Our aerial crews keep hiring in drones for their cinema cameras, and I'd like us to sell our own: a folding coaxial octocopter with legs that lift out of shot and a three-axis gimbal. I expect about 200 a year. It should sell for around €15,000 without camera, so parts and labour have to stay near €6,000. We have our own mills, lathes, laser, routers, printers, welding and a small moulding press. The usual outside firms do castings, extrusions, sheet work, grinding, coating, rubber and circuit boards.

The gimbal payload is 7.3 kg. The everyday camera with its wide zoom weighs 2.3 kg, and with that on board I want 8 minutes of hover and less than 20 kg all up. It has to pan right round without stopping, tilt straight down and 40 degrees up, and roll 40 degrees each way. Standing with its arms open it must fit a 1.2 m square. Folded, still on its legs with the gimbal on, it must go into a van bay 700 x 700 mm and 850 mm high.

Crews land on rough ground, so leave 100 mm under the level camera, and let it survive a 3 g landing with some sideways drift. Dry weather only. It has to take the six-cell 22.2 V packs we already charge. Payloads hang on 12 mm rails 155 mm apart, cameras have 1/4-20 threads underneath, and lens accessories clamp to 15 mm rods at 60 mm centres. Most of those accessories expect the rods 85 mm below the lens.

**Design reasoning**

**What the camera and the ground ask**

I start with a mass budget: 6.8 kg for the aircraft, 2.6 kg for two packs, 3 kg for the gimbal and 2.3 kg for the camera, 14.7 kg in all. A first count of the metal pieces points nearer 16.8 kg. That is still to be weighed, so I check flight at both.

In a 3 g landing each skid takes 3 × 14.7 × 9.81 / 2 = 216 N. For drift I add about half of that sideways, 113 N. The leg's hinge is 551 mm up and the skid stands 95 mm outside it, so the leg is turned with 216 × 0.095 + 113 × 0.551 = 83 N m. That figure sizes the whole undercarriage.

The rotor axes stand 709 mm apart lengthwise and 676 mm across. With 381 mm (15 inch) blades the machine sweeps 1,090 × 1,057 mm. Blades of 457 mm would also fit the 1.2 m square and draw less power, but for the same thrust a similar blade needs torque in proportion to its diameter. I estimate 0.57 N m per motor in hover at 16.8 kg. The larger blade makes that 0.68, and the 390 rpm/V outrunners I can afford are rated at 0.6 N m. I drew 381 mm, but the heaviest payload rules that out, as listed below.

**Two lanes for four arms**

Four equal arms would fold onto the same line and run into each other. I make the front arms 254 mm from pivot to rotor and the rear ones 312 mm. Folded, the rear pair lies 72 mm off the centre line and the front pair 121 mm. A front pod then clears the rear arm beside it by 5.5 mm.

Each arm turns on an 8 mm stainless post between two plates, and an M4 × 50 screw locks it open. A spacer post stops the arm 1 degree past the screw's hole, so only the screw sets its position. The same post stops the tail when the arm is folded, and squeezed rubber washers hold it there.

The cost aim settles the frame's material. Carbon plate and tube would be lighter but cost several times as much as aluminium. Phenolic laminate is cheap, but too soft for long arms and wide decks. So the decks are 2 mm 6061, laser-cut, with their pivot holes drilled in a jig. The arms are sawn from drawn 24 × 34 mm box with a 0.8 mm wall. Full thrust of about 64 N on a rear arm stresses it with only 20 MPa at the lock hole, so stiffness governs. I estimate the frame's first mode at 23 Hz, to be tested. Laminate goes where loads are smaller: pod plates, trays, wear pads and the gimbal's tubes.

The lower deck is 7075, because the payload isolators stand outside its posts. Two side braces join it to the mid deck under the nose.

The propellers are moulded in glass-filled nylon. Four of each hand per machine makes 800 a year from each of two moulds, cheaper than buying carbon blades.

**Legs that carry the landing past their servos**

A servo straight on the hinge would have to hold 83 N m, and a retract servo gives 4 N m at its peak. I put a 22 mm crank, a 73 mm link and a 36 mm lever between them. With the leg down, the crank lies about 4 degrees past centre against a steel dowel. The landing puts 83 / 0.0354 = 2.3 kN in the link, but that passes only 1.2 mm beside the crank's axis. The crank's bush takes the force, and the dowel the remaining 2.8 N m. Drift turns the other leg inward, with 113 × 0.551 − 216 × 0.095 = 42 N m, which leaves its servo at most 1.4 N m to hold. Raised, the crank rests past centre on a second dowel, so the leg stays up without power. The stroke is 203 degrees at 40 degrees/s, about 5 s.

Two 6 mm dowels pin the lever to its 14 mm shaft, and one pins each strut's knuckle. Each shear plane carries 83,000 / (2 × 14) = 2.96 kN, or 105 MPa. The lever's two holes are reamed through lever and shaft together, and the two stay a pair.

Both legs hang on one 22 × 2.5 mm cross tube. Its axis is 578 mm up, so at the inner clamps it sees 216 × (0.095 + 0.162) + 113 × 0.578 = 121 N m, which is about 245 MPa through the key-screw holes. A 1.5 mm wall would see 350, and about 550 with a 7.3 kg camera and a third pack on board. 7075 yields at about 500, so the thinner wall would give way. In 6061 even the thicker one would yield under that load.

**Balance before torque**

Geared gimbal drives bring backlash into the picture, so all three axes are direct-drive motors. They give 1.2 N m in pan and 1.0 N m in roll and tilt. A 7.3 kg camera only 10 mm out of balance already takes 7.3 × 9.81 × 0.010 = 0.72 N m. So everything slides: the pan arm on its motor bracket, the frame across the roll axis, the cage in height and the camera plate along the lens. Split clamps hold the tubes, with slits wide enough for an end mill.

Each gimbal motor has a one-piece hollow hub in two 6902 bearings. The roll motor's bearings stand further apart, as it carries the camera overhung. Pan has a slip ring, and the tilt leads pass through the hollow roll shaft. Roll and tilt end on rubber-buffered stops.

Four wire-rope isolators of 16 N/mm carry the rails. The rated 10.3 kg of gimbal and camera sinks them 101 / 64 = 1.6 mm.

**Power, wires and order of work**

Two 10 Ah packs in parallel give 200 A. Hover at 16.8 kg takes an estimated 145 to 175 A. A heavy-copper board shares this out to eight 80 A speed controllers, each on its own plug. Six phase wires run inside each arm and leave the tail sideways, with a slack loop at the fold. Stators, magnets, bearings, servos, slip ring and electronics are bought.

The mid deck is built up first with board, posts and controllers. The finished arms drop onto their pivots and the roof closes over them. Then come the lower deck with packs, the cross tube, the gimbal on its rails, the legs and trays, and the propellers last. For service, packs unstrap and controllers unplug.

**Against the brief**

- Open footprint, 1.2 m square: met, 1,090 × 1,057 mm, and 1,166 × 1,133 mm with the larger blades below. With the legs raised in flight it is about 1.5 m wide.
- Van bay: met, about 590 × 603 mm and 766 mm high, with the blades parked along the arms. The larger blades below make it about 628 mm long, if they still fold clear. The third pack has to come off its tray first, as a folded front motor needs that room.
- Under 20 kg: to be weighed. The budget is 14.7 kg and the estimate 16.8; the third pack makes that 18.1, which leaves 1.9 kg for the stronger motors and their power parts.
- 8 minutes of hover: 8.4 at 14.7 kg and 2,600 W, using 82% of the packs' 444 Wh. At 16.8 kg it falls to about 6 or 7, so the need is missed. A third pack must go on a leg's tray, with its own plug and leads to the power board, as the spare plugs are fused at 10 A. With the larger blades below and the full 20 kg, 145 to 175 A then becomes 1.5 × 457 / 381 / (20 / 16.8)^1.5 = 1.39 times as long a hover, 7.8 to 9.4 minutes. For the low end to reach 8 as well, it must weigh no more than 20 × (7.8 / 8)^(2/3) = 19.6 kg, and the test still decides.
- 7.3 kg payload: gimbal, rails and decks are sized for it, but as a flying load it is missed. Thrust is then only about 1.2 times the weight, and hover needs 215 to 260 A from 200 A packs. Even a 3 kg camera on two packs asks 0.57 × 17.5 / 16.8 = 0.59 N m of motors rated at 0.6. That is too close for an estimate, so it too waits for stronger motors. More could bring it down on someone, so for 23.1 kg with the third pack it must get 457 mm blades and stronger motors, with pack plugs, power board and speed controllers to match. Folding has to be checked anew.
- Gimbal travel: met. Pan is endless, but only with the legs up; tilt is 93 degrees down and 48 up; roll is 49 each way. With the cage set fully up, its top bar passes only about 3.5 mm under the pan arm.
- Legs out of shot: missed with a wide lens tilted up, otherwise to be tested. Raised skids sit about 29 degrees above a level lens, so a wide lens tilted up will see them, and the widest may do so even when level. The legs must lift higher, and I ask the buyer how wide a view must stay clear.
- 100 mm under the camera: met, 129 mm as set, and about 110 with the cage fully down and the isolators at full stroke.
- 3 g landing with drift: to be tested. The dowel and cross-tube stresses worked out above are for 14.7 kg; at 16.8 kg they rise by a seventh, to about 280 MPa in the tube. With a 7.3 kg camera and the third pack, 23.1 kg in all, the tube reaches 350 × 23.1 / 14.7 × 3,810 / 5,450 = 385 MPa, by the second moments at the holes of the 1.5 and the 2.5 mm wall. That is still below yield. The leg's dowels then carry 105 × 23.1 / 14.7 = 165 MPa of shear. The stronger motors and their power parts may add 1.9 kg; at 25 kg the tube reaches 416 MPa, still below yield, and the dowels 179 MPa. The gimbal's laminate tubes need a load test with 7.3 kg. The isolators' bars touch in that case. On rough ground one end cap may carry its skid's whole load, which bends the 14 × 1 mm tube with √(216² + 113²) × 174 / 124 = 342 MPa, and with 537 at 23.1 kg. That is past yield, so the skids need a 1.5 mm wall, which makes it 433 MPa at 25 kg.
- Dry weather: met; nothing is sealed against rain.
- Packs: the voltage fits, but the bays are drawn for packs of 165 × 56 × 58 mm with EC8 plugs and 10C. I ask the buyer for the size, plug and rating of theirs.
- Rails, camera threads and lens rods: met, with 12 mm tubes 155 mm apart, 1/4-20 screws and 15 mm rods at 60 mm. The rod bracket stands on the camera plate and holds the rods 85 mm under the everyday camera's lens. Hung below the plate, they would lie 111 mm down and accessories would need a riser. The camera goes in from the nose, so the bracket is fitted after it and comes off for a change of camera, by two screws from below.
- €6,000: not costed. Parts and labour must be priced before release, with the changes below. Aluminium sheet and stock tube, moulded propellers and bought motor parts serve it.

The model that follows still lacks these:

- Needed before release: blades and motors with the power parts to match, third pack with its plug and leads, higher legs with 1.5 mm skids, and the buyer's word on the view and the packs.

design.py (build123d, millimetres) builds the pieces and their assembly, and ends with product, the parts list, where each made piece names the folder of its shop programs. Part 1 of 4:

FILE: design.py
"""Folding coaxial octocopter with retracting legs and a three-axis gimbal. The nose points to -x."""
from collections import defaultdict
from math import acos, asin, atan2, cos, degrees, radians, sin, sqrt, tan

from build123d import *


# ---- Common sizes
PLATE = 3
DECK = 2
CLEAR = {3: 3.4, 4: 4.5}  # clearance holes, by thread
PITCH = {3: 0.5, 4: 0.7}
SLIT, TWIN_SLIT = 3, 5.5  # of the clamps: wide enough for an end mill
BOND, GRIP, RUN = 0.1, 0.05, 0.06  # play: of a glue line, of an open clamp on its ground tube, of a shaft in its bush
TIGHT, K5, DRIVEN = 0.01, 0.005, 0.04  # interference: of a bearing in its seat and on its shaft, of a bush or dowel
POST_D, POST_THREAD = 6, 9
LEAD_IN = 0.5  # chamfer of tube ends and of the bores that they enter
SIDES = (-1, 1)

# ---- Arms and pods
ROTOR_X, ROTOR_Y, ARM_Z = 354.5, 338, 686
ARM_ANGLE = 58.6  # off the centre line, open
FOLD = 180 - ARM_ANGLE
ARM_LENGTH = {-1: 254, 1: 312}  # pivot to rotor: front, rear
LOCK_AT = {-1: 46, 1: 74}  # pivot to lock screw
PAD = {-1: 1, 1: 1 + DECK}  # wear pads over and under the root
WASHER_D, WASHER = 16, {-1: 1.2, 1: 3.4}  # rubber washers in the pads, squeezed 17 and 12%: their drag of 2 N m keeps an arm folded
ARM_W, ARM_H, ARM_WALL, ARM_SHORT = 24, 34, 0.8, 15
ARM_TAIL, TAIL_MITRE, ROOT_TAIL, TAIL_GROMMET = 24, 30, 12, 5  # the wires turn out of the tail's short side
PIVOT_D = 8
LOCK_SCREW, LOCK_FLANGE = 50, 5  # one length of screw for all four arms: it passes right through the bush, front and rear
OVERSWING = 1  # degrees past the lock screw's hole, so that only the screw places the open arm
STOP_OUT = ARM_W / 2 + POST_D / 2 + 0.02
STOP_POST = STOP_OUT / sin(radians((ARM_ANGLE - OVERSWING) / 2)), (ARM_ANGLE + OVERSWING) / 2  # radius and angle: one post stops the arm and, folded, its tail
TIP_BLOCK, TIP_AT = 8, -35
TIP_BOLTS = [(TIP_AT, s * 7) for s in SIDES]
POD_POSTS = [(x, s * 25.5) for x in (26, -27) for s in SIDES]

# ---- Lift motor, from its mounting face
MOTOR_D, MOTOR_H, MOTOR_FLANGE, MOTOR_STEM, MOTOR_FLOOR, MOTOR_RIM = 56, 41, 5, 29, 32.5, 2.5
MOTOR_BOLTS, MOTOR_LEAD, GRUB_Z, GRUB_SEAT, END_PLAY = 30, 20, 38, 2.6, 0.1
MOTOR_VENT, MOTOR_VENTS = 9, (70, 110, 250, 290)  # through base and pod plate, on both sides of the arm
MOTOR_BEARING = (6, 15, 5, 8.9)  # 696: bore, outside, width, inner ring
MOTOR_STATOR = dict(bore=19, outside=45, z=10, stack=16, teeth=12)
MOTOR_RING = dict(bore=46, outside=53.6, z=9, high=18, poles=14)
PROP_R, PROP_HUB, PROP_HUB_D, PROP_PILOT, PROP_BOLTS, PROP_COVER = 190.5, 4.4, 22, 4, 12, 2
# radius, leading edge, trailing edge, blade angle, thickness
BLADE = [(0, 7, 7, 0, 3.6), (10, 7, 7, 3, 3.6), (20, 6.5, 6.5, 11, 3.6), (30, 7.5, 7, 20, 3.5), (40, 10.5, 12, 25, 3.4), (50, 13, 19, 26, 3.3),
    (60, 13.5, 21.5, 25, 3.2),
         (72, 13, 20.5, 23, 3), (88, 12, 18.5, 21, 2.8), (108, 10.5, 16, 19, 2.5), (130, 9, 13, 17, 2.2), (152, 7, 10, 15, 1.9), (172, 5, 7, 14, 1.6),
         (180, 4.3, 5.6, 13.6, 1.5), (186, 3.6, 4.2, 13.3, 1.4), (PROP_R, 3, 3, 13, 1.3)]
BLADE_EDGE = 0.9  # blunt edges let the blade fill
PROP_ANGLES = {(-1, -1): (35, 35), (-1, 1): (41, 44), (1, -1): (-32, -30), (1, 1): (-23, -28)}  # upper and lower, as parked

# ---- Body; heights are undersides
DECK_GAP = ARM_H + 2 * PAD[-1]
MID_Z, UPPER_Z, LOW_Z = ARM_Z - DECK_GAP / 2 - DECK, ARM_Z + DECK_GAP / 2, 593
LOW_TOP, MID_TOP, YOKE_Z, YOKE_TOP = LOW_Z + DECK, MID_Z + DECK, MID_Z - DECK, UPPER_Z + 2 * DECK
LOW_GAP = YOKE_Z - LOW_TOP
TOP_Z = YOKE_TOP + ARM_H
SPINE, SLOT_W, SLOT_Y = 38, 11, 11
SPINE_SLOTS = [(-224, -206), (-196, -168), (-153, -125), (-112, -82), (-72, -40), (28, 80), (99, 182), (200, 218)]
LEG_X, BLOCK_W, BLOCK_T, BLOCK_Y, BLOCK_BOLTS, BLOCK_WINDOW = -6, 46, 10, 32, 36, 26
CUP_X, CUP_D, CUP_H, CUP_WALL, CUP_BOLTS = -92, 74, 21, 2, 24
BOARD_L, BOARD_W, BOARD_T, BOARD_CORNER, BOARD_LIFT, BOARD_BOLTS = 120, 50, 3, 3, 12, (112, 42)
BOARD_TOP = MID_TOP + BOARD_LIFT + BOARD_T
PACK, PACK_X, STRAP_X = (165, 56, 58), (-115, 103), (-143, -93, 55, 150)
PACK_FOAM = 1.5  # between a pack's soft pouch and the metal deck
PACK_WINDOWS = [(-160, -124), (-108, -34), (22, 81), (98, 182)]  # in the lower deck, under the packs
PACK_PADS, SPARE_PADS, AUX_PADS = 5.5, (14, 18), 13  # on the power board: half spacing; x and y; x
SOCKET, SOCKET_PINS = (26, 16, 8), (-11, 7.2, 2.7)  # XT60PW-F with its plug: place, pitch and holes of its pins
SOCKET_TABS, TAB_SLOT = (SOCKET_PINS[0] + 6, 13.5), (1.7, 0.6)  # place and pitch of its two fixing tabs, and their slots
SOCKET_AT = {1: (57, 8.3), -1: (33, 22)}  # for the upper and the lower speed controllers
LEAD_D, LEAD_Z, LEAD_LANE = 6.3, 613, 5.5  # 8 AWG pack leads
PLUG, PLUG_AT = (48, 24, 12), {-1: (-166, -50.5), 1: (140, 54)}  # EC8
ESC, ESC_X, ESC_Y, ESC_PAD = (70, 30, 14), {-1: -180, 1: 181}, 16.5, (8, 26, 5)  # two layers with an air gap
ESC_Z, ESC_TIES = {-1: MID_TOP, 1: MID_TOP + ESC[2] + ESC_PAD[2]}, {-1: (-192, -152), 1: (174, 209)}
PHASE_PLUG, PHASE_X = (14, 18, 8), {-1: -207, 1: 153}  # MR60
BRACE_X, BRACE_Y, BRACE_SPAN, BRACE_T = -116, 34.5, 100, 6  # shear frames beside the front pack
MODULE, MODULE_X, MODULE_Y = (8, 24), {"Receiver": -118, "Power module": 114}, -34  # on edge under the mid deck
SENDER, SENDER_BOLTS, TIE_W, TIE_T = (218, 42), (4, 11.5), 3.6, 1.2

# ---- Legs, from the hinge with +y outward
TUBE_D, TUBE_L, CLAMP_H = 22, 412, 30
TUBE_Z = LOW_Z - CLAMP_H / 2
HINGE_Y, HINGE_Z, SPLAY = 194, 551, 10
STRUT_D, STRUT_L, STRUT_X, STRUT_FOOT, SOCKET_D = 22, 517, 46, 9, 26
SKID_D, SKID_L, SKID_X, CAP_D, CAP_L, CAP_DEPTH = 14, 468, 4, 25, 30, 24
LEG = (HINGE_Z - CAP_D / 2) / cos(radians(SPLAY))
STRUT_TOP = LEG - STRUT_FOOT - STRUT_L
KNUCKLE_L, KNUCKLE_BOLT, TEE_BOLT, TEE_TOP, TEE_FOOT = 60, 52, 26, 40, 9.5
SHAFT_D, BUSH_D, BUSH_FLANGE, EAR, EAR_GAP, BRIDGE_T, EYE = 14, 16, 1, 6, 20, 20, 11
# A 3 g landing with drift turns a leg with 83 N m. Two dowels in the lever's hub and one in each knuckle share it: 105 MPa of shear, 215 MPa in the shaft's holes
LEG_DOWEL, LEVER_DOWELS, LEVER_HUB, LEVER_HUB_D = 6, (-1, -13), 24, 21
BUSH_CLOSE = 0.03  # a bush's bore closes by so much as it is pressed in
TONGUE, DOWEL_HOLE = EAR_GAP - 2 * BUSH_FLANGE - 0.2, {4: 3.97, 5: 4.97, 6: 5.97}  # m6 dowels are driven into holes reamed under size
EARS = [s * STRUT_X + k * (EAR_GAP + EAR) / 2 for s in SIDES for k in SIDES]
BRIDGE_TOP, KEY_HOLE = LOW_Z - HINGE_Z, 4.1  # M4 screws through the cross tube key it to the body and to both legs
MOUNT_X, MOUNT_T, MOUNT_BOLTS = 18, 8, (21, 35)
TRAY_CLAMP, TRAY_BOLTS, TRAY_STUDS = -70, [(-STRUT_X, 0), (STRUT_X, 0)], [(-17, -54), (-17, -15)]  # studs: two bolts beside the tray's louvres
CRANK, LINK, LEVER, CRANK_ANGLE, LEVER_ANGLE, CRANK_W, STOP_D, STOP_R = 22, 73, 36, 165, -112, 14, 4, 19
PAST_CENTRE, SHAFT_FLAT = 4, (5, 1.5)  # of the crank, with the leg raised; length and depth of the flat that clocks the hinge shaft
SERVO_Z, SERVO_BOLTS, HORN_BOLTS, SERVO_SPACER = -24, [(x - 10, y) for x in (-24, 24) for y in (-5, 5)], 14, 13
CRANK_T, LINK_T, LINK_W, LINK_PIN, JOURNAL, JOURNAL_L, SUNK = 8, 4, 15, 8, 20, 9.6, 0.9  # that landing puts 2.3 kN in the link, and 105 MPa in its pins
CRANK_X = MOUNT_X - MOUNT_T / 2 - BUSH_FLANGE - 0.1 - CRANK_T  # crank and lever lie in one plane, the link beside them
LEVER_X, LINK_X = CRANK_X + CRANK_T / 2, CRANK_X - 0.2 - LINK_T

# ---- Payload rails: the usual 12 mm tubes, 155 apart
RAIL_D, RAIL_L, RAIL_X, RAIL_Y, RAIL_Z, RING_TOP, RING_PINCH, RING_W = 12, 330, -60, 77.5, 540, 14, -12, 10
ISOLATOR_X, ISOLATOR_H, ISOLATOR_BOLTS, HANGERS = (-192, 72), 13.5, 17.6, 38
ISOLATOR_CLAMP, BAR_T, BAR_SINK, HANGER_SWAY = 3, 2.5, 6.8, 3  # the whole stays under the blades of a folded arm
HANGER_L = LOW_TOP + ISOLATOR_H - RAIL_Z - RING_TOP

# ---- Gimbal, from the nose of the pan arm with the lens toward -x
PAN_X, PAN_ANGLE, AXIS_Z, ROLL_X, TILT_X = -46, 36, 248, 186, -34
PAN_SLIDE, PAN_TRAVEL = 29, 12  # balance: the pan motor is set aft on its arm until this camera balances, and travels so far each way
ROLL_SLIDE, CAGE_SLIDE, CAMERA_SLIDE = 11, 12, 8  # balance: the frame as set across the roll axis; travel each way in height and along the lens
MOUNT_RINGS, MOUNT_AHEAD, PAN_POSTS = 106, 20, 72  # the rings lie ahead of the pan axis, clear of the cross tube
PAN_DROP = 62  # the pan arm hangs clear of the cage's top bar at any roll and tilt, with the cage set fully up
DRIVE_H, DRIVE_FLANGE, DRIVE_STEM, DRIVE_FLOOR, DRIVE_RECESS, DRIVE_BOLTS, DRIVE_LEAD, DRIVE_BORE = 34, 8, 27, 28, 5, 42, 25, 10
DRIVE_D, DRIVE_STATOR, DRIVE_STACK, HUB_D = {"Pan": 90, "Gimbal": 70}, {"Pan": 81, "Gimbal": 62}, {"Pan": 8, "Gimbal": 10}, 52
DRIVE_BEARING = (15, 28, 7, 19.2)  # 6902
DRIVE_THREAD = 14  # M14 x 1
ROLL_BOSS, BOSS_D = 24, 33  # the roll motor's rear bearing stands so much further back, for the overhung camera
TILT_RANGE, TILT_PIN, STUB_D, STOP_PIN, BUFFER_D, BUFFER_L = (-48, 93), 24, 56, 5, 9, 6  # buffered stop pins on tilt and roll
STOP_FOOT, STOP_FOOT_D, STOP_REACH, STOP_SPIGOT, STOP_BOLTS = 7, 23, 38, 6, 16  # the roll stop's post; reach: from the roll plate to the buffer
PAN_Z = RAIL_Z + RING_TOP - PAN_DROP - PLATE - DRIVE_H
COLUMN_W, COLUMN_T, COLUMN_BACK, BRACKET_T, BRACKET_H, BRACKET_BOLTS, COVER_H, COVER_BOLTS = 54, 2.5, 212, 6, 24, [(-20, -15), (20, -15)], 26, 48
BRACKET_HOLE = 11  # lightens the brackets' cheeks
LATTICE_T, LATTICE_BOLTS, LATTICE_BAY, LATTICE_UP, LATTICE_FLAT = 6, 100, 23.5, (191, 354), (140, PAN_Z - 15)
GIMBAL_TUBE, TWIN, TWIN_L, TWIN_BOLTS, LINK_PLATE = 18, 26, 22, 14, 5
CROSS_X = ROLL_X - DRIVE_H - LINK_PLATE - TWIN / 2
SIDE_Y, SIDE_L, SIDE_X, HUB_CLAMP, TILT_CLAMP, CORNER_L, CORNER_IN, CORNER_SEAT, CORNER_STUD = 124, 150, 79, 52, 55, 36, 24, 11, (-13, 19)
CAGE_Y = SIDE_Y + TWIN / 2 - DRIVE_H
TILT_CAP = 9
ROLL_STOP = round(degrees(acos((COLUMN_W / 2 + COLUMN_T + BUFFER_D / 2 + 0.02) / HUB_CLAMP)), 1)
STUB_FLANGE, IDLER_T = 6, DRIVE_BEARING[2]  # the far end of the tilt axis
FAR_Y = CAGE_Y + STUB_FLANGE + 1 + IDLER_T + TWIN / 2
CAGE_T, CAGE_TOP, CAGE_LOW, CAGE_PINCH = 8, (-24, 114), -100, 16.5
BED_Z, BED_T, BED_CLAMP, CAMERA_BOLTS = CAGE_LOW + TWIN / 2, 6, 22, (-38, 42)
BED_SLIDE, BED_GROOVE = 20, (7.2, 3)  # the camera plate's travel each way on its clamps; width and depth of the grooves that hold its bolts' heads
BED_BOLTS = [s * BED_CLAMP + k * TWIN_BOLTS / 2 for s in SIDES for k in SIDES]
ROD_D, ROD_Y, ROD_Z, ROD_X, ROD_L, ROD_BOLTS, ROD_CLAMP = 15, 30, -71, -59, 100, 24, 9  # 15 mm rods at 60 centres, 85 under the lens
CAMERA_SCREW, CAMERA_HEAD = BED_T + 4.5, 3  # ISO 1222; the low head passes 1 mm over the cage's tubes


# ---- Drawing helpers
def polar(r, angle):
    return r * cos(radians(angle)), r * sin(radians(angle))


def both(*points):
    """Each point and its mirror image across the centre line."""
    return [(x, s * y) for x, y in points for s in SIDES]


def square(circle):
    """Four bolts on a circle."""
    return [polar(circle / 2, a) for a in (45, 135, 225, 315)]


def outline(corners, mirrored=False):
    """A face through corners (x, y) or (x, y, radius); mirrored: the corners are its half on +y."""
    if mirrored:
        corners = [*corners, *[(c[0], -c[1], *c[2:]) for c in reversed(corners) if c[1]]]
    turns = []
    for k, corner in enumerate(corners):
        before, here, after = (Vector(c[:2]) for c in (corners[k - 1], corner, corners[(k + 1) % len(corners)]))
        u, v, r = (before - here).normalized(), (after - here).normalized(), sum(corner[2:])
        half = acos(u.dot(v)) / 2
        turns.append([here + u * r / tan(half), here + (u + v).normalized() * r * (1 / sin(half) - 1), here + v * r / tan(half)] if r else [here])
    edges = []
    for turn, following in zip(turns, turns[1:] + turns[:1]):
        edges += [Edge.make_three_point_arc(*turn)] if len(turn) > 1 else []
        edges.append(Edge.make_line(turn[-1], following[0]))
    return Face(Wire(edges))


def window(corners, mirrored=False, pair=False):
    """Cuts an outline from the open sketch; pair: its mirror image too."""
    for s in SIDES if pair else (1,):
        add(outline([(c[0], s * c[1], *c[2:]) for c in corners], mirrored), mode=Mode.SUBTRACT)


def holes(d, points):
    """Cuts circles from the open sketch."""
    with Locations(*points):
        Circle(d / 2, mode=Mode.SUBTRACT)


def slots(spans, rows, width):
    """Cuts slots along x from the open sketch."""
    for start, end in spans:
        with Locations(*[((start + end) / 2, y) for y in rows]):
            SlotOverall(end - start, width, mode=Mode.SUBTRACT)


def facing(point, way):
    return Plane(origin=point, z_dir=way).location


def drill(d, points, way, depth):
    """Cuts holes from the points along way, in the open part."""
    with Locations(*[facing(p, way) for p in points]):
        Cylinder(d / 2, depth, align=(Align.CENTER, Align.CENTER, Align.MIN), mode=Mode.SUBTRACT)


def tap(d, points, way, depth):
    """Blind threads, with the core hole three pitches deeper."""
    drill(d, points, way, depth)
    drill(d - PITCH[d], points, way, depth + 3 * PITCH[d])


def lead_in(d, points, way):
    """Chamfers the mouths of bores that start at the points, in the open part."""
    with Locations(*[facing(p, way) for p in points]):
        Cone(d / 2 + LEAD_IN, d / 2 - LEAD_IN, 2 * LEAD_IN, align=(Align.CENTER, Align.CENTER, Align.MIN), mode=Mode.SUBTRACT)


def mouths(d, centres, thickness):
    """Chamfers both ends of bores through a piece that lies evenly about z = 0."""
    for s in SIDES:
        lead_in(d, [(x, y, s * thickness / 2) for x, y in centres], -s * Z)


def spin(profile):
    """Revolves corners (r, z) or (r, z, radius) about z, in the open part."""
    revolve(Plane.XZ * outline(profile), Axis.Z)


def block(size, centre, mode=Mode.ADD):
    with Locations(centre):
        Box(*size, mode=mode)


def rod(d, point, way, length):
    with Locations(facing(point, way)):
        Cylinder(d / 2, length, align=(Align.CENTER, Align.CENTER, Align.MIN))


X, Y, Z = Vector(1, 0, 0), Vector(0, 1, 0), Vector(0, 0, 1)


def arm_frame(end, side):
    """At the pivot of an arm, x along it; end is -1 at the nose."""
    heading = degrees(atan2(side * sin(radians(ARM_ANGLE)), end * cos(radians(ARM_ANGLE))))
    return Pos(end * ROTOR_X, side * ROTOR_Y, ARM_Z) * Rot(0, 0, heading) * Pos(-ARM_LENGTH[end], 0, 0)


def on_arms(end, along, out=0):
    """Where a point of the two open arms of one end lies on the plates."""
    return [tuple((arm_frame(end, s) * Pos(along, -end * s * out, 0)).position)[:2] for s in SIDES]


def stop_posts(end):
    return on_arms(end, *polar(*STOP_POST))


NOSE_POSTS, SPINE_POSTS, TAIL_POSTS = both((-171, 68)) + stop_posts(-1), both((-52, 31), (89.5, 31), (226, 31)), both((234, 70)) + stop_posts(1)
FRONT_LEGS, REAR_LEGS = both((-221, 45)), both((89.5, 46), (191, 46))  # posts down to the lower deck
BRACE_TOP = both(*[(BRACE_X + s * BRACE_SPAN / 2, BRACE_Y) for s in SIDES])
BRACE_FOOT = BRACE_TOP + both((BRACE_X, BRACE_Y))
SENDER_POINTS = [(SENDER[0] + x, SENDER[1]) for x in SENDER_BOLTS]
TOP_POSTS = both((-52, 21), (89.5, 21))
CENTRE_BOLTS = both(*[(LEG_X + s * BLOCK_BOLTS / 2, BLOCK_Y) for s in SIDES])
BOARD_POSTS = both(*[(LEG_X + s * BOARD_BOLTS[0] / 2, BOARD_BOLTS[1] / 2) for s in SIDES])
ISOLATORS = both(*[(x, RAIL_Y) for x in ISOLATOR_X])
LOCK_BUSH = 7  # hole for the bush that a lock screw enters
LEAD_HOLE, GIMBAL_LEAD = 24, (-104, -46)  # for the pack leads, and for the lead to the slip ring
YOKE_BOLTS, NOSE_BOLT, NOSE_CAMERA_X = [(LEG_X + s * 9, 0) for s in SIDES], (-232, 0), -229


def deck_sketch():
    """The front yoke and the spine, as the upper and the mid deck share them."""
    with BuildSketch() as sketch:
        add(outline([(-240, 0, 500), (-249, 98, 230), (-274, 158, 9), (-258, 175, 18), (-238, 181, 3), (-201, 124, 110), (-162, 100, 12), (-162, SPINE, 3),
            (231, SPINE, 4)], True))
        slots(SPINE_SLOTS, (-SLOT_Y, SLOT_Y), SLOT_W)
        holes(CLEAR[3], NOSE_POSTS + SPINE_POSTS)
        holes(CLEAR[4], CENTRE_BOLTS)
        holes(KEY_HOLE, on_arms(-1, 0))
    return sketch.sketch


def make_upper_deck():
    with BuildPart() as deck:
        with BuildSketch():
            add(deck_sketch())
            window([(-214, SPINE - 3, 2), (-191, SPINE - 3, 2), (-191, 88, 2), (-213, 111, 2)], pair=True)
            window([(-184, SPINE - 3, 2), (-169, SPINE - 3, 2), (-169, 57, 4), (-184, 57, 4)], pair=True)
            holes(CLEAR[3], TOP_POSTS + both((-234, 134), (-168, 82)) + YOKE_BOLTS + [NOSE_BOLT])
            holes(CLEAR[4], on_arms(-1, LOCK_AT[-1]))
        extrude(amount=DECK)
    return deck.part


def make_mid_deck():
    with BuildPart() as deck:
        with BuildSketch():
            add(deck_sketch())
            for s in SIDES:  # lugs for the braces' rear screws
                x = BRACE_X + BRACE_SPAN / 2
                add(outline([(x - 14, s * (SPINE - 2)), (x + 10, s * (SPINE - 2)), (x + 4, s * (SPINE + 3), 4), (x - 4, s * (SPINE + 3), 4)]))
            window([(-214, SPINE, 2), (-186, SPINE, 2), (-186, 83, 2), (-213, 111, 2)], pair=True)
            slots([(x - 4, x + 4) for x in MODULE_X.values()], (MODULE_Y + MODULE[0] / 2 + 1.7,), 3.4)  # for cable ties
            holes(CLEAR[3], FRONT_LEGS + BRACE_TOP + BOARD_POSTS)
            holes(LOCK_BUSH, on_arms(-1, LOCK_AT[-1]))
            holes(LEAD_HOLE, [(LEG_X, 0)])
        extrude(amount=DECK)
    return deck.part


def yoke_sketch():
    """The rear yoke; the folded rear arms lie between its wings."""
    with BuildSketch() as sketch:
        add(outline([(-58, 80, 12), (62, 80, 380), (180, 126, 300), (236, 159, 22), (259, 145, 22), (271, 121, 2), (238, 88, 90), (233, 0, 500)], True))
        window([(-45, 35, 3), (-32, 35, 3), (-32, 60, 4), (-45, 60, 4)], pair=True)
        window([(26, 62, 3), (82, 68, 3)], True)
        window([(97, 70, 2), (156, 78, 12), (170, 60, 10), (182, 56, 2)], True)
        window([(200, SPINE - 3, 2), (218, SPINE - 3, 2), (218, 66, 1), (200, 46, 2)], pair=True)
        slots(SPINE_SLOTS[-1:], (-SLOT_Y, SLOT_Y), SLOT_W)
        holes(CLEAR[3], SPINE_POSTS + TAIL_POSTS)
        holes(CLEAR[4], CENTRE_BOLTS)
        holes(KEY_HOLE, on_arms(1, 0))
    return sketch.sketch


def make_upper_yoke():
    with BuildPart() as yoke:
        with BuildSketch():
            add(yoke_sketch())
            holes(CLEAR[3], TOP_POSTS + YOKE_BOLTS + both((12, 63), (-44, 69), (86, 77), (192, 118), (220, 127), (236, 147)))
            holes(2.5, both(*[(x, 90) for x in (194, 199, 204)]))
            holes(CLEAR[4], on_arms(1, LOCK_AT[1]))
        extrude(amount=DECK)
    return yoke.part


def make_lower_yoke():
    with BuildPart() as yoke:
        with BuildSketch():
            add(yoke_sketch())
            window([(-24, 44, 5), (18, 44, 5), (18, 66, 5), (-24, 66, 5)], pair=True)  # to lighten it
            window([(-46, 24, 5), (-25, 24, 5)], True)
            holes(CLEAR[3], REAR_LEGS + SENDER_POINTS)
            holes(LOCK_BUSH, on_arms(1, LOCK_AT[1]))
            holes(LEAD_HOLE, [(LEG_X, 0)])
        extrude(amount=DECK)
    return yoke.part


def make_lower_deck():
    """7075, as the isolators stand outside its posts: a 3 g landing with drift and the rated payload bends it with 215 MPa"""
    with BuildPart() as deck:
        with BuildSketch():
            add(outline([(-228, 105, 3), (-152, 105, 3), (-150, 63, 4), (20, 63, 4), (22, 112, 3), (107, 112, 6), (163, 75, 40), (199, 63, 3)], True))
            slots([(-214, -196), (-158, -128), (-108, -78), (38, 72), (100, 182)], (-34, 34), 12)
            slots([(-214, -168)], (-SLOT_Y, SLOT_Y), SLOT_W)
            for start, end in PACK_WINDOWS:
                window([(start, 19, 6), (end, 19, 6)], True)
            slots([(-215, -160)], (-58, 58), SLOT_W)
            window([(115, 59, 3), (153, 59, 3), (153, 69, 3), (115, 88, 3)], pair=True)
            holes(6, [GIMBAL_LEAD])
            holes(CLEAR[3], FRONT_LEGS + BRACE_FOOT + REAR_LEGS + [(x + s * ISOLATOR_BOLTS / 2, y) for x, y in ISOLATORS for s in SIDES])
            holes(POST_D + 2 * HANGER_SWAY, [(x + s * HANGERS / 2, y) for x, y in ISOLATORS for s in SIDES])
            holes(CLEAR[4], CENTRE_BOLTS + both((LEG_X, BLOCK_Y)))
        extrude(amount=DECK)
    return deck.part


def make_top_plate():
    with BuildPart() as plate:
        with BuildSketch():
            add(outline([(CUP_X - 22, 14, 8), (CUP_X + 16, 28, 20), (95, 28, 4)], True))
            slots([(-44, -26), (28, 58)], (-19, 19), 5)
            window([(64, -21, 2), (83, -21, 2), (83, -6, 2), (75, -6, 2)], pair=True)
            holes(CLEAR[3], TOP_POSTS + [(CUP_X + s * CUP_BOLTS / 2, 0) for s in SIDES])
        extrude(amount=PLATE)
    return plate.part


def make_tray():
    """Takes a third or fourth pack; drawn from the leg's hinge."""
    with BuildPart() as tray:
        with BuildSketch():
            add(outline([(-53, -80, 3), (53, -80, 3), (51, 14, 3), (-51, 14, 3)]))
            slots([(-12, 12)], range(-68, -8, 8), 4)
            slots([(-46, -25), (25, 46)], (TRAY_CLAMP - 3,), 4)
            slots([(-40, -4), (4, 40)], (9,), 4)
            holes(9, [(0, 0)])
            for s in SIDES:
                window([(s * 22, -60, 3), (s * 44, -60, 3), (s * 42, -6, 3), (s * 22, -6, 3)])
            holes(CLEAR[3], TRAY_BOLTS + TRAY_STUDS)
            holes(CLEAR[4], [(s * BLOCK_BOLTS / 2, TRAY_CLAMP) for s in SIDES])
        extrude(amount=PLATE)
    return tray.part


def post(length, d=POST_D, thread=3, depth=POST_THREAD):
    """A spacer, tapped at both ends."""
    with BuildPart() as spacer:
        spin([(0, 0), (d / 2 - 0.3, 0), (d / 2, 0.3), (d / 2, length - 0.3), (d / 2 - 0.3, length), (0, length)])
        tap(thread, [(0, 0, 0)], Z, depth)
        tap(thread, [(0, 0, length)], -Z, depth)
    return spacer.part


def make_pod_post():
    return post(ARM_H)


def make_deck_post():
    return post(DECK_GAP)


def make_yoke_post():
    return post(DECK_GAP + 2 * DECK)


def make_long_post():
    return post(LOW_GAP)


def make_nose_post():
    return post(LOW_GAP + DECK)


def make_pan_post():
    return post(PAN_DROP)


def make_front_pivot():
    return post(DECK_GAP, PIVOT_D - 0.05, 4, 11)


def make_rear_pivot():
    return post(DECK_GAP + 2 * DECK, PIVOT_D - 0.05, 4, 11)


def centre_block(high):
    with BuildPart() as frame:
        with BuildSketch():
            RectangleRounded(BLOCK_W, high, 1)
            RectangleRounded(BLOCK_WINDOW, high - 14, 4, mode=Mode.SUBTRACT)
        extrude(amount=BLOCK_T / 2, both=True)
    return frame.part


def make_upper_block():
    with BuildPart() as frame:
        add(centre_block(DECK_GAP))
        drill(CLEAR[4], [(s * BLOCK_BOLTS / 2, DECK_GAP / 2, 0) for s in SIDES], -Y, DECK_GAP)
    return frame.part


def make_lower_block():
    with BuildPart() as frame:
        add(centre_block(LOW_GAP))
        for end in SIDES:
            tap(4, [(s * BLOCK_BOLTS / 2, end * LOW_GAP / 2, 0) for s in SIDES], -end * Y, 14)
    return frame.part


def make_side_brace():
    """Joins the mid and the lower deck into one deep beam under the nose; x is up"""
    high, half = LOW_GAP + DECK, BRACE_SPAN / 2
    with BuildPart() as brace:
        with BuildSketch():
            add(outline([(0, half + 4, 1), (high, half + 4, 1), (high, half - 5, 1), (14, 0, 4)], True))
            window([(4, half - 4, 3), (high - 6, half - 4, 3), (12, 4.5, 3), (4, 4.5, 3)], pair=True)
        extrude(amount=BRACE_T / 2, both=True)
        tap(3, [(0, y, 0) for y in (-half, 0, half)], X, POST_THREAD)
        tap(3, [(high, s * half, 0) for s in SIDES], -X, POST_THREAD)
    return brace.part


def make_tube_clamp():
    with BuildPart() as clamp:
        with BuildSketch():
            RectangleRounded(BLOCK_W, CLAMP_H, 1)
            holes(TUBE_D + GRIP, [(0, 0)])
            Rectangle(BLOCK_W, SLIT, align=(Align.MIN, Align.CENTER), mode=Mode.SUBTRACT)
        extrude(amount=BLOCK_T / 2, both=True)
        mouths(TUBE_D + GRIP, [(0, 0)], BLOCK_T)
        drill(CLEAR[4], [(s * BLOCK_BOLTS / 2, CLAMP_H / 2, 0) for s in SIDES], -Y, CLAMP_H)
        drill(KEY_HOLE, [(0, 0, 0)], -Y, CLAMP_H / 2)
        drill(4, [(0, 0, 0)], Y, CLAMP_H / 2)
    return clamp.part


def make_puck_cup():
    r = CUP_D / 2
    with BuildPart() as cup:
        spin([(0, 0), (r - 1, 0), (r, 1), (r, CUP_H), (r - CUP_WALL, CUP_H), (r - CUP_WALL, PLATE), (0, PLATE)])
        with Locations(*[(s * CUP_BOLTS / 2, 0, PLATE) for s in SIDES]):
            CounterSinkHole(CLEAR[3] / 2, 3.4, counter_sink_angle=90)
        drill(6, [(-r, 0, 9)], X, 4)
    return cup.part


def make_power_board():
    with BuildPart() as board:
        with BuildSketch():
            RectangleRounded(BOARD_L, BOARD_W, BOARD_CORNER)
            holes(3.2, [(x - LEG_X, y) for x, y in BOARD_POSTS])
            holes(SOCKET_PINS[2], [pin for corner in CORNERS for high in SIDES for pin in socket_pins(*corner, high)])
            for corner in CORNERS:
                for high in SIDES:
                    with Locations(*socket_pins(*corner, high, SOCKET_TABS)):
                        SlotOverall(*TAB_SLOT, rotation=90 * (high < 0), mode=Mode.SUBTRACT)
        extrude(amount=BOARD_T)
    return board.part


# ---- Arms
def arm(end):
    length = ARM_LENGTH[end]
    with BuildPart() as beam:
        with BuildSketch(Plane.YZ.offset(-2 * ARM_TAIL)):
            RectangleRounded(ARM_W, ARM_H, ARM_WALL)
            Rectangle(ARM_W - 2 * ARM_WALL, ARM_H - 2 * ARM_WALL, mode=Mode.SUBTRACT)
        extrude(amount=2 * ARM_TAIL + length - ARM_SHORT)
        split(bisect_by=Plane((-ARM_TAIL, 0, 0), z_dir=X.rotate(Axis.Z, -TAIL_MITRE)), keep=Keep.TOP)
        drill(PIVOT_D + 0.5, [(0, 0, ARM_H / 2)], -Z, ARM_H)
        drill(CLEAR[4], [(LOCK_AT[end], 0, ARM_H / 2)], -Z, ARM_H)
        drill(CLEAR[3], [(length + x, y, ARM_H / 2) for x, y in TIP_BOLTS], -Z, ARM_H)
        drill(12, [(length - 52, ARM_W / 2, 0)], -Y, ARM_W)
    return beam.part


def make_front_arm():
    return arm(-1)


def make_rear_arm():
    return arm(1)


INSERT_W, INSERT_H = ARM_W - 2 * (ARM_WALL + BOND), ARM_H - 2 * (ARM_WALL + BOND)


def make_root_block():
    """Drawn on its side, y up. Three phase wires pass in the channel of each face"""
    with BuildPart() as root:
        with BuildSketch():
            add(outline([(-ROOT_TAIL, INSERT_H / 2), (LOCK_AT[1] + 5, INSERT_H / 2, 1)], True))
            for start, stop in ((7, LOCK_AT[-1] - 4.5), (LOCK_AT[-1] + 4.5, LOCK_AT[1] - 4.5)):
                window([(start, 13.5, 4.5), (stop, 13.5, 4.5)], True)
        extrude(amount=INSERT_W / 2, both=True)
        for s in SIDES:
            block((300, INSERT_H - 3, 6), (0, 0, s * 8.5), Mode.SUBTRACT)
        drill(PIVOT_D, [(0, INSERT_H / 2, 0)], -Y, INSERT_H)
        drill(CLEAR[4], [(x, INSERT_H / 2, 0) for x in LOCK_AT.values()], -Y, INSERT_H)
    return root.part


def make_tip_block():
    """Keeps the pod's bolts from crushing the arm; z runs along the arm"""
    with BuildPart() as tip:
        with BuildSketch():
            RectangleRounded(INSERT_W, INSERT_H, 1)
            SlotOverall(27, 7.6, rotation=90, mode=Mode.SUBTRACT)
        extrude(amount=TIP_BLOCK / 2, both=True)
        drill(CLEAR[3], [(y, INSERT_H / 2, 0) for _, y in TIP_BOLTS], -Y, INSERT_H)
    return tip.part


def pad(end):
    with BuildPart() as shoe:
        with BuildSketch():
            with Locations((LOCK_AT[end] / 2 - 2, 0)):
                SlotCenterToCenter(LOCK_AT[end] + 4, ARM_W - 3)
            holes(WASHER_D + 1.5, [(0, 0)])
            slots([(16, LOCK_AT[end] - 10)], (0,), 12)
            holes(CLEAR[4], [(LOCK_AT[end], 0)])
        extrude(amount=PAD[end])
    return shoe.part


def make_lock_bush():
    """Bonded into the lower plate from below; the lock screw draws it against the plate"""
    r = (LOCK_BUSH - BOND) / 2
    with BuildPart() as bush:
        spin([(2, -LOCK_FLANGE), (4.7, -LOCK_FLANGE), (5, 0.3 - LOCK_FLANGE), (5, 0), (r, 0), (r, DECK - 0.5), (r - 0.3, DECK - 0.2), (2, DECK - 0.2)])
    return bush.part


def make_front_pad():
    return pad(-1)


def make_rear_pad():
    return pad(1)


def make_pod_plate():
    with BuildPart() as plate:
        with BuildSketch():
            add(outline([(43, 0, 55), (30, 32, 13), (-32, 32, 15), (-47, 0, 50)], True))
            holes(CLEAR[3], POD_POSTS + TIP_BOLTS + square(MOTOR_BOLTS))
            holes(13, [(0, 0)])
            holes(MOTOR_VENT, [polar(MOTOR_LEAD, a) for a in (0, *MOTOR_VENTS)])
        extrude(amount=PLATE)
    return plate.part


# ---- Lift motors and propellers
def make_motor_base():
    r, seat, wide, stem, shoulder = MOTOR_D / 2, (MOTOR_BEARING[1] - TIGHT) / 2, MOTOR_BEARING[2], MOTOR_STATOR["bore"] / 2 - 0.02, MOTOR_STATOR["z"]
    with BuildPart() as base:
        spin([(seat + 0.3, 0), (r - 1, 0), (r, 1), (r, MOTOR_RIM), (18, MOTOR_RIM), (18, MOTOR_FLANGE), (11, MOTOR_FLANGE), (11, shoulder), (stem, shoulder), (stem, MOTOR_STEM - 0.4),
            (stem - 0.4, MOTOR_STEM),
              (seat + 0.3, MOTOR_STEM), (seat, MOTOR_STEM - 0.3), (seat, MOTOR_STEM - wide), (6.25, MOTOR_STEM - wide), (6.25, wide),
              (seat, wide), (seat, 0.3)])
        drill(3, square(MOTOR_BOLTS), Z, MOTOR_FLANGE)
        drill(MOTOR_VENT, [polar(MOTOR_LEAD, a) for a in (0, *MOTOR_VENTS)], Z, MOTOR_FLANGE)
    return base.part


def make_motor_bell():
    r, ring, rim, crown = MOTOR_D / 2, MOTOR_RING["outside"] / 2 + 0.02, MOTOR_RIM + 0.6, 35
    seat = MOTOR_RING["z"] + MOTOR_RING["high"]
    seam = [(r, seat + 1), (r - 0.4, seat + 1), (r - 0.4, seat + 1.7), (r, seat + 1.7)]  # between skirt and crown
    with BuildPart() as bell:
        spin([(3, MOTOR_FLOOR), (25.8, MOTOR_FLOOR), (25.8, seat), (ring, seat), (ring, rim), (r, rim), *seam, (r, crown, 5), (10, crown), (10, MOTOR_H - 0.4),
            (9.6, MOTOR_H), (3, MOTOR_H)])
        drill(9, [(*polar(17, a), MOTOR_H) for a in range(0, 360, 60)], -Z, MOTOR_H - MOTOR_FLOOR)
        drill(3, [(s * PROP_BOLTS / 2, 0, MOTOR_H) for s in SIDES], -Z, MOTOR_H - MOTOR_FLOOR)
        drill(3, [(0, 10, GRUB_Z)], -Y, 10)
    return bell.part


def make_motor_shaft():
    """Grooves for a DIN 6799 clip of size 5 and for the bell's grub screw; 0.02 tight in the bell."""
    r, seat, pilot, top = (MOTOR_BEARING[0] + K5) / 2, MOTOR_BEARING[0] / 2 + 0.01, PROP_PILOT / 2 - 0.02, MOTOR_H + PROP_HUB + PROP_COVER
    clip = [(r, -END_PLAY - 0.75), (2.5, -END_PLAY - 0.75), (2.5, -END_PLAY), (r, -END_PLAY)]
    grub = [(seat, GRUB_Z - 1.6), (GRUB_SEAT, GRUB_Z - 1.6), (GRUB_SEAT, GRUB_Z + 1.6), (seat, GRUB_Z + 1.6)]
    with BuildPart() as shaft:
        spin([(0, -2.5), (r - 0.3, -2.5), (r, -2.2), *clip, (r, MOTOR_STEM), (4.25, MOTOR_STEM), (4.25, MOTOR_FLOOR), (seat, MOTOR_FLOOR), *grub,
              (seat, MOTOR_H - 0.8), (r - 0.3, MOTOR_H - 0.3), (pilot, MOTOR_H - 0.3), (pilot, top - 0.3), (pilot - 0.3, top), (0, top)])
    return shaft.part


def race_spacer(bearing, outside, collar, length):
    """Stands between the inner rings of two bearings, so that no fitting or clamping force passes their balls; its collar centres it"""
    bore, r = (bearing[0] + BOND) / 2, outside / 2
    with BuildPart() as spacer:
        spin([(bore, 0), (r, 0), (r, 1), (collar / 2, 1), (collar / 2, 2.5), (r, 2.5), (r, length), (bore, length)])
    return spacer.part


def make_motor_spacer():
    return race_spacer(MOTOR_BEARING, 8.2, 12, MOTOR_STEM - 2 * MOTOR_BEARING[2])


def blade_stations(hand):
    """From tip to tip: x, the two edges in y, the slope across, the thickness. hand 1 lifts when it turns anticlockwise."""
    return [(s * r, *((-trail, lead) if s * hand > 0 else (-lead, trail)), s * hand * tan(radians(angle)), thick)
            for s, rows in ((-1, BLADE[:0:-1]), (1, BLADE)) for r, lead, trail, angle, thick in rows]


def propeller_blank(hand):
    sections = []
    for x, y0, y1, slope, thick in blade_stations(hand):
        crown = 0.5 + 0.15 * slope / max(abs(slope), 0.1)  # thickest toward the leading edge
        skins = [[Vector(x, y, slope * y + s * BLADE_EDGE / 2 + share * rise * (thick - BLADE_EDGE))
            for y, rise in ((y0, 0), (y0 + crown * (y1 - y0), 1), (y1, 0))] for s, share in ((1, 0.8), (-1, -0.2))]
        over, under = (Edge.make_spline(points, parameters=[0, 0.5, 1]) for points in skins)
        sections.append(Face(Wire([over, Edge.make_line(skins[0][2], skins[1][2]), under, Edge.make_line(skins[1][0], skins[0][0])])))
    with BuildPart() as blank:
        add(Solid.make_loft([face.outer_wire() for face in sections]))
        with Locations((0, 0, 0.8)):
            Cylinder(PROP_HUB_D / 2, PROP_HUB)
    return blank.part


PROP_FOOT = 0.8 - PROP_HUB / 2  # the hub's underside


def propeller(hand):
    """Balanced on its pilot hole by sanding the heavier blade."""
    with BuildPart() as prop:
        add(propeller_blank(hand))
        drill(PROP_PILOT, [(0, 0, PROP_FOOT)], Z, PROP_HUB)
        drill(CLEAR[3], [(s * PROP_BOLTS / 2, 0, PROP_FOOT) for s in SIDES], Z, PROP_HUB)
    return prop.part


def make_upper_propeller():
    return propeller(1)


def make_lower_propeller():
    return propeller(-1)


def make_propeller_cover():
    with BuildPart() as cover:
        with BuildSketch():
            Circle(10)
            holes(PROP_PILOT + 0.2, [(0, 0)])
            holes(CLEAR[3], [(s * PROP_BOLTS / 2, 0) for s in SIDES])
        extrude(amount=PROP_COVER)
    return cover.part


# ---- Legs
def tube(d, wall, length, cross_holes=(), hole=CLEAR[3]):
    r, c = d / 2, min(LEAD_IN, wall / 2)
    with BuildPart() as pipe:
        spin([(r - wall, 0), (r - c, 0), (r, c), (r, length - c), (r - c, length), (r - wall, length)])
        for z in cross_holes:
            drill(hole, [(0, d / 2, z)], -Y, d)
    return pipe.part


def make_cross_tube():
    """Ground to size for the leg bridges."""
    return tube(TUBE_D, 2.5, TUBE_L, [TUBE_L / 2 + s * y for y in (BLOCK_Y, HINGE_Y) for s in SIDES], KEY_HOLE)


def make_strut():
    return tube(STRUT_D, 0.8, STRUT_L, (TEE_BOLT - STRUT_FOOT, STRUT_L + STRUT_TOP - KNUCKLE_BOLT))


def make_skid():
    return tube(SKID_D, 1, SKID_L, [SKID_L / 2 + LEG_X - SKID_X + s * STRUT_X for s in SIDES])


def make_leg_bridge():
    """Slides onto the cross tube and carries the hinge in four ears; y is up."""
    tube_y, beam, foot = TUBE_Z - HINGE_Z, BRIDGE_TOP - 10, -EYE
    (outer, near), (far, inner) = [(STRUT_X + s * (EAR_GAP / 2 + EAR * (s > 0)), STRUT_X + s * (EAR_GAP / 2 + EAR * (s < 0))) for s in (1, -1)]
    fork = [(inner, foot, 1), (far, foot, 1), (far, beam, 4.5), (near, beam, 4.5), (near, foot, 1), (outer, foot, 1), (outer, BRIDGE_TOP, 3)]
    boss = [(-inner, beam, 4.5), (-15, beam, 4.5), (-15, EYE + 1, 12), (7, EYE + 1, 6), (13, 15, 6), (inner, 15, 4.5)]
    with BuildPart() as bridge:
        with BuildSketch():
            add(outline(fork + [(-x, *rest) for x, *rest in reversed(fork)] + boss))
            holes(TUBE_D + GRIP, [(0, tube_y)])
        extrude(amount=BRIDGE_T / 2, both=True)
        mouths(TUBE_D + GRIP, [(0, tube_y)], BRIDGE_T)
        for x in EARS:
            drill(BUSH_D, [(x - EAR / 2, 0, 0)], X, EAR)
        drill(KEY_HOLE, [(0, tube_y, 0)], Y, CLAMP_H / 2)
        drill(4, [(0, tube_y, 0)], -Y, CLAMP_H / 2)
        drill(CLEAR[4], [(MOUNT_X, y, -BRIDGE_T / 2) for y in MOUNT_BOLTS], Z, BRIDGE_T)
        drill(3, [(x, beam, 0) for x, _ in TRAY_BOLTS], Y, BRIDGE_TOP - beam)
    return bridge.part


def flanged_bush(bore, seat, length):
    """The flange lies under z = 0."""
    r, rim = (seat + DRIVEN) / 2, seat / 2 + 1.5
    with BuildPart() as bush:
        spin([(bore / 2, -BUSH_FLANGE), (rim, -BUSH_FLANGE), (rim, 0), (r, 0), (r, length - 0.5), (r - 0.3, length), (bore / 2, length)])
    return bush.part


def make_hinge_bush():
    return flanged_bush(SHAFT_D + BUSH_CLOSE, BUSH_D, EAR)


def make_crank_bush():
    return flanged_bush(JOURNAL + BUSH_CLOSE, JOURNAL + 2, MOUNT_T)


def make_hinge_shaft():
    r, half = (SHAFT_D - RUN) / 2, max(EARS) + EAR / 2
    (long, deep), end = SHAFT_FLAT, half + SHAFT_FLAT[0]
    with BuildPart() as shaft:
        spin([(0, -half), (r - 0.5, -half), (r, 0.5 - half), (r, end - 0.5), (r - 0.5, end), (0, end)])
        block((2 * deep, SHAFT_D, 2 * long), (r, 0, end), Mode.SUBTRACT)
        drill(DOWEL_HOLE[LEG_DOWEL], [(0, r, z) for z in (-STRUT_X, *LEVER_DOWELS, STRUT_X)], -Y, 2 * r)
    return shaft.part


def make_knuckle():
    r, shoulder = SOCKET_D / 2, -20
    with BuildPart() as knuckle:
        with BuildSketch(Plane.YZ):
            add(outline([(-r, shoulder), (r, shoulder), (r, EYE, 9), (-r, EYE, 9)]))
        extrude(amount=r, both=True)
        for s in SIDES:
            block((10, 40, 40), (s * (TONGUE / 2 + 5), 0, 4), Mode.SUBTRACT)
        rod(SOCKET_D - 0.4, (0, 0, -KNUCKLE_L), Z, KNUCKLE_L + shoulder)
        drill(STRUT_D + BOND, [(0, 0, -KNUCKLE_L)], Z, KNUCKLE_L - STRUT_TOP)
        lead_in(STRUT_D + BOND, [(0, 0, -KNUCKLE_L)], Z)
        drill(SHAFT_D, [(-r, 0, 0)], X, SOCKET_D)
        drill(DOWEL_HOLE[LEG_DOWEL], [(0, r, 0)], -Y, SOCKET_D)
        drill(CLEAR[3], [(0, r, -KNUCKLE_BOLT)], -Y, SOCKET_D)
    return knuckle.part


def make_tee():
    """A sleeve round the skid, blended into the strut's socket."""
    r = SOCKET_D / 2
    with BuildPart() as tee:
        with BuildSketch(Plane.YZ):
            half = [(TEE_FOOT, -TEE_FOOT, 6.5), (TEE_FOOT, 4.5, 4.5), (r, STRUT_FOOT - 1), (r, STRUT_FOOT)]
            add(outline(half + [(-y, *rest) for y, *rest in reversed(half)]))
        extrude(amount=r, both=True)
        rod(SOCKET_D - 0.4, (0, 0, TEE_TOP), -Z, TEE_TOP - STRUT_FOOT)
        drill(STRUT_D + BOND, [(0, 0, TEE_TOP)], -Z, TEE_TOP - STRUT_FOOT)
        lead_in(STRUT_D + BOND, [(0, 0, TEE_TOP)], -Z)
        drill(SKID_D + BOND, [(-r, 0, 0)], X, SOCKET_D)
        drill(CLEAR[3], [(0, r, z) for z in (0, TEE_BOLT)], -Y, SOCKET_D)
    return tee.part


CAP_BORE = SKID_D - 0.6

def cap_blank():
    r, root = CAP_D / 2, CAP_D / 2 - 2
    ribs = [corner for z in (2, 10, 18) for corner in ((root, z), (r, z + 0.6, 1.2), (r, z + 5, 1.2), (root, z + 5.6))]
    with BuildPart() as cap:
        spin([(0, 0), (root, 0, 0.8), *ribs, (root + 0.8, CAP_L - 5, 1), (root + 0.8, CAP_L, 3), (0, CAP_L)])
    return cap.part


def make_skid_cap():
    with BuildPart() as cap:
        add(cap_blank())
        drill(CAP_BORE, [(0, 0, 0)], Z, CAP_DEPTH)
    return cap.part


LEVER_PIN = Vector(polar(LEVER, LEVER_ANGLE))
CRANK_ARM = Vector(polar(CRANK, CRANK_ANGLE))
SERVO_Y = LEVER_PIN.X - sqrt(LINK ** 2 - (LEVER_PIN.Y - SERVO_Z - CRANK_ARM.Y) ** 2) - CRANK_ARM.X
SERVO_AT = Vector(SERVO_Y, SERVO_Z)
SERVO_POINTS = [(SERVO_Y - x, SERVO_Z + y) for x, y in SERVO_BOLTS]
# Raised, the leg has turned 81 degrees, and crank and link lie in one line
IN_LINE = atan2(-SERVO_Z, -SERVO_Y) - acos((SERVO_AT.length ** 2 + (CRANK + LINK) ** 2 - LEVER ** 2) / (2 * SERVO_AT.length * (CRANK + LINK)))
CRANK_TURN = round(360 - CRANK_ANGLE + degrees(IN_LINE) + PAST_CENTRE)
CRANK_STOPS = [SERVO_AT + Vector(STOP_R, s * ((CRANK_W + STOP_D) / 2 + 0.02)).rotate(Axis.Z, CRANK_ANGLE + turn) for s, turn in zip(SIDES, (0, CRANK_TURN))]


def make_servo_mount():
    """Ties the crank's bush to the hinge shaft, so that no landing load reaches the servo. Holes of a standard servo, 48 x 10; x is outward, y up."""
    edge, back, nose = -BRIDGE_T / 2, SERVO_Y - 22, EYE + 0.5
    with BuildPart() as mount:
        with BuildSketch():
            add(outline([(edge, BRIDGE_TOP - 1), (edge - 14, BRIDGE_TOP - 1, 3), (SERVO_Y + 8, -4, 10), (back, -4, 5), (back, SERVO_Z - 14.5, 10),
                (SERVO_Y + 38, SERVO_Z - 14.5, 12),
                         (nose, -6, 10), (nose, nose, 9), (edge, nose, 2.2)]))
            window([(edge - 17, 28, 3.5), (edge - 10, -12, 3.5), (SERVO_Y + 22, -12, 3.5)])
            holes(BUSH_D, [(0, 0)])
            holes(JOURNAL + 2, [SERVO_AT])
            holes(3, SERVO_POINTS)
            holes(DOWEL_HOLE[STOP_D], CRANK_STOPS)
        extrude(amount=MOUNT_T / 2, both=True)
        tap(4, [(edge, y, 0) for y in MOUNT_BOLTS], -X, 11)
    return mount.part


def sunk_hole(d, across, points, way):
    """Through holes with a countersink, in the open part; way points out of the sunk face."""
    with Locations(*[facing(p, way) for p in points]):
        CounterSinkHole(d / 2, across / 2, counter_sink_angle=90)


PIN_SINK, HORN_SINK = LINK_PIN + 2.6, 6.7 + 2 * SUNK


def make_crank():
    """With the leg down and with it raised, its arm lies on a dowel, 4 degrees past centre; the servo's horn is screwed to the end of its journal."""
    with BuildPart() as crank:
        with BuildSketch() as sketch:
            Circle(12.5)
            with Locations((CRANK / 2, 0)):
                SlotCenterToCenter(CRANK, CRANK_W)
            fillet([v for v in sketch.vertices() if 5 < v.X < 15 and abs(v.Y) > 1], 7)
        extrude(amount=CRANK_T)
        rod(JOURNAL - RUN, (0, 0, CRANK_T), Z, JOURNAL_L)
        sunk_hole(LINK_PIN, PIN_SINK, [(CRANK, 0, CRANK_T)], Z)
        sunk_hole(CLEAR[3], HORN_SINK, [(0, s * HORN_BOLTS / 2, 0) for s in SIDES], -Z)
    return crank.part


def make_link():
    with BuildPart() as link:
        with BuildSketch():
            with Locations((LINK / 2, 0)):
                SlotCenterToCenter(LINK, LINK_W)
            holes(LINK_PIN + 0.1, [(0, 0), (LINK, 0)])
        extrude(amount=LINK_T)
    return link.part


def make_lever():
    """Its long hub takes two dowels, which pin it to the hinge shaft."""
    across = Vector(polar(1, SPLAY - LEVER_ANGLE))
    with BuildPart() as lever:
        with BuildSketch():
            add(outline([(-EYE, EYE, EYE - 0.1), (4, EYE, 20), (LEVER + LINK_W / 2, LINK_W / 2 - 0.5, 6.5)], True))
        extrude(amount=CRANK_T / 2, both=True)
        rod(LEVER_HUB_D, (0, 0, -CRANK_T / 2), -Z, LEVER_HUB)
        drill(SHAFT_D, [(0, 0, CRANK_T / 2)], -Z, CRANK_T + LEVER_HUB)
        sunk_hole(LINK_PIN, PIN_SINK, [(LEVER, 0, CRANK_T / 2)], Z)
        drill(DOWEL_HOLE[LEG_DOWEL], [EYE * across + (x - LEVER_X) * Z for x in LEVER_DOWELS], -across, 2 * EYE)
    return lever.part


PIN_GRIP = CRANK_T + 0.2 + LINK_T + END_PLAY


def make_link_pin():
    """Countersunk at z = 0, with a groove for a DIN 6799 clip of size 6."""
    r, head, groove, root = LINK_PIN / 2 + 0.01, PIN_SINK / 2 - 0.1, -PIN_GRIP - 0.75, LINK_CLIP[0] / 2
    with BuildPart() as pin:
        spin([(0, groove - 1.5), (r - 0.3, groove - 1.5), (r, groove - 1.2), (r, groove), (root, groove), (root, -PIN_GRIP), (r, -PIN_GRIP), (r, r - head - 0.1),
            (head, -0.1), (0, -0.1)])
    return pin.part


# ---- Payload rails
def make_rail():
    return tube(RAIL_D, 1, RAIL_L)


def make_ring_clamp():
    with BuildPart() as clamp:
        with BuildSketch():
            add(outline([(-5.5, RING_TOP, 1), (-5.5, 9, 2), (-10, 5, 7), (-10, -5, 7), (-6, -8.5, 2), (-6, -16, 1), (6, -16, 1), (6, -8.5, 2), (10, -5, 7),
                (10, 5, 7), (5.5, 9, 2), (5.5, RING_TOP, 1)]))
            holes(RAIL_D + GRIP, [(0, 0)])
            Rectangle(SLIT, 20, align=(Align.CENTER, Align.MAX), mode=Mode.SUBTRACT)
        extrude(amount=RING_W / 2, both=True)
        mouths(RAIL_D + GRIP, [(0, 0)], RING_W)
        drill(3, [(0, RING_TOP, 0)], -Y, RING_TOP)
        drill(CLEAR[3], [(6, RING_PINCH, 0)], -X, 6)
        drill(3, [(0, RING_PINCH, 0)], -X, 6)
    return clamp.part


STUD, RELIEF, REST_DROP = 7, 1.1, 48


def stud(d):
    """The profile of a threaded stud under a shoulder at z = 0."""
    r, root = d / 2, d / 2 - 0.7 * PITCH[d]
    return [(0, -STUD), (r - 0.4, -STUD), (r, 0.4 - STUD), (r, -RELIEF), (root, -RELIEF), (root, 0)]


def make_rest_post():
    """An M4 stud at one end; the rod is bonded into the head."""
    with BuildPart() as stem:
        spin([*stud(4), (5, 0), (5, REST_DROP - 12), (8, REST_DROP - 9), (8, REST_DROP + 8), (7, REST_DROP + 9), (0, REST_DROP + 9)])
        drill(RAIL_D + BOND, [(-8, 0, REST_DROP)], X, 16)
    return stem.part


def make_hanger():
    """Screwed hard onto its ring clamp by a steel stud; the screw at its top then sets the ring in line."""
    return post(HANGER_L)


def make_isolator_bar():
    with BuildPart() as bar:
        with BuildSketch():
            SlotCenterToCenter(HANGERS, 10)
        extrude(amount=BAR_T)
        sunk_hole(CLEAR[3], BAR_SINK, [(s * span / 2, 0, BAR_T) for span in (HANGERS, ISOLATOR_BOLTS) for s in SIDES], Z)
    return bar.part


MOUNT_BOLT_POINTS = both(*[(s * MOUNT_RINGS / 2 - MOUNT_AHEAD, RAIL_Y) for s in SIDES])
PAN_POST_POINTS = both(*[(s * PAN_POSTS / 2, PAN_POSTS / 2) for s in SIDES])
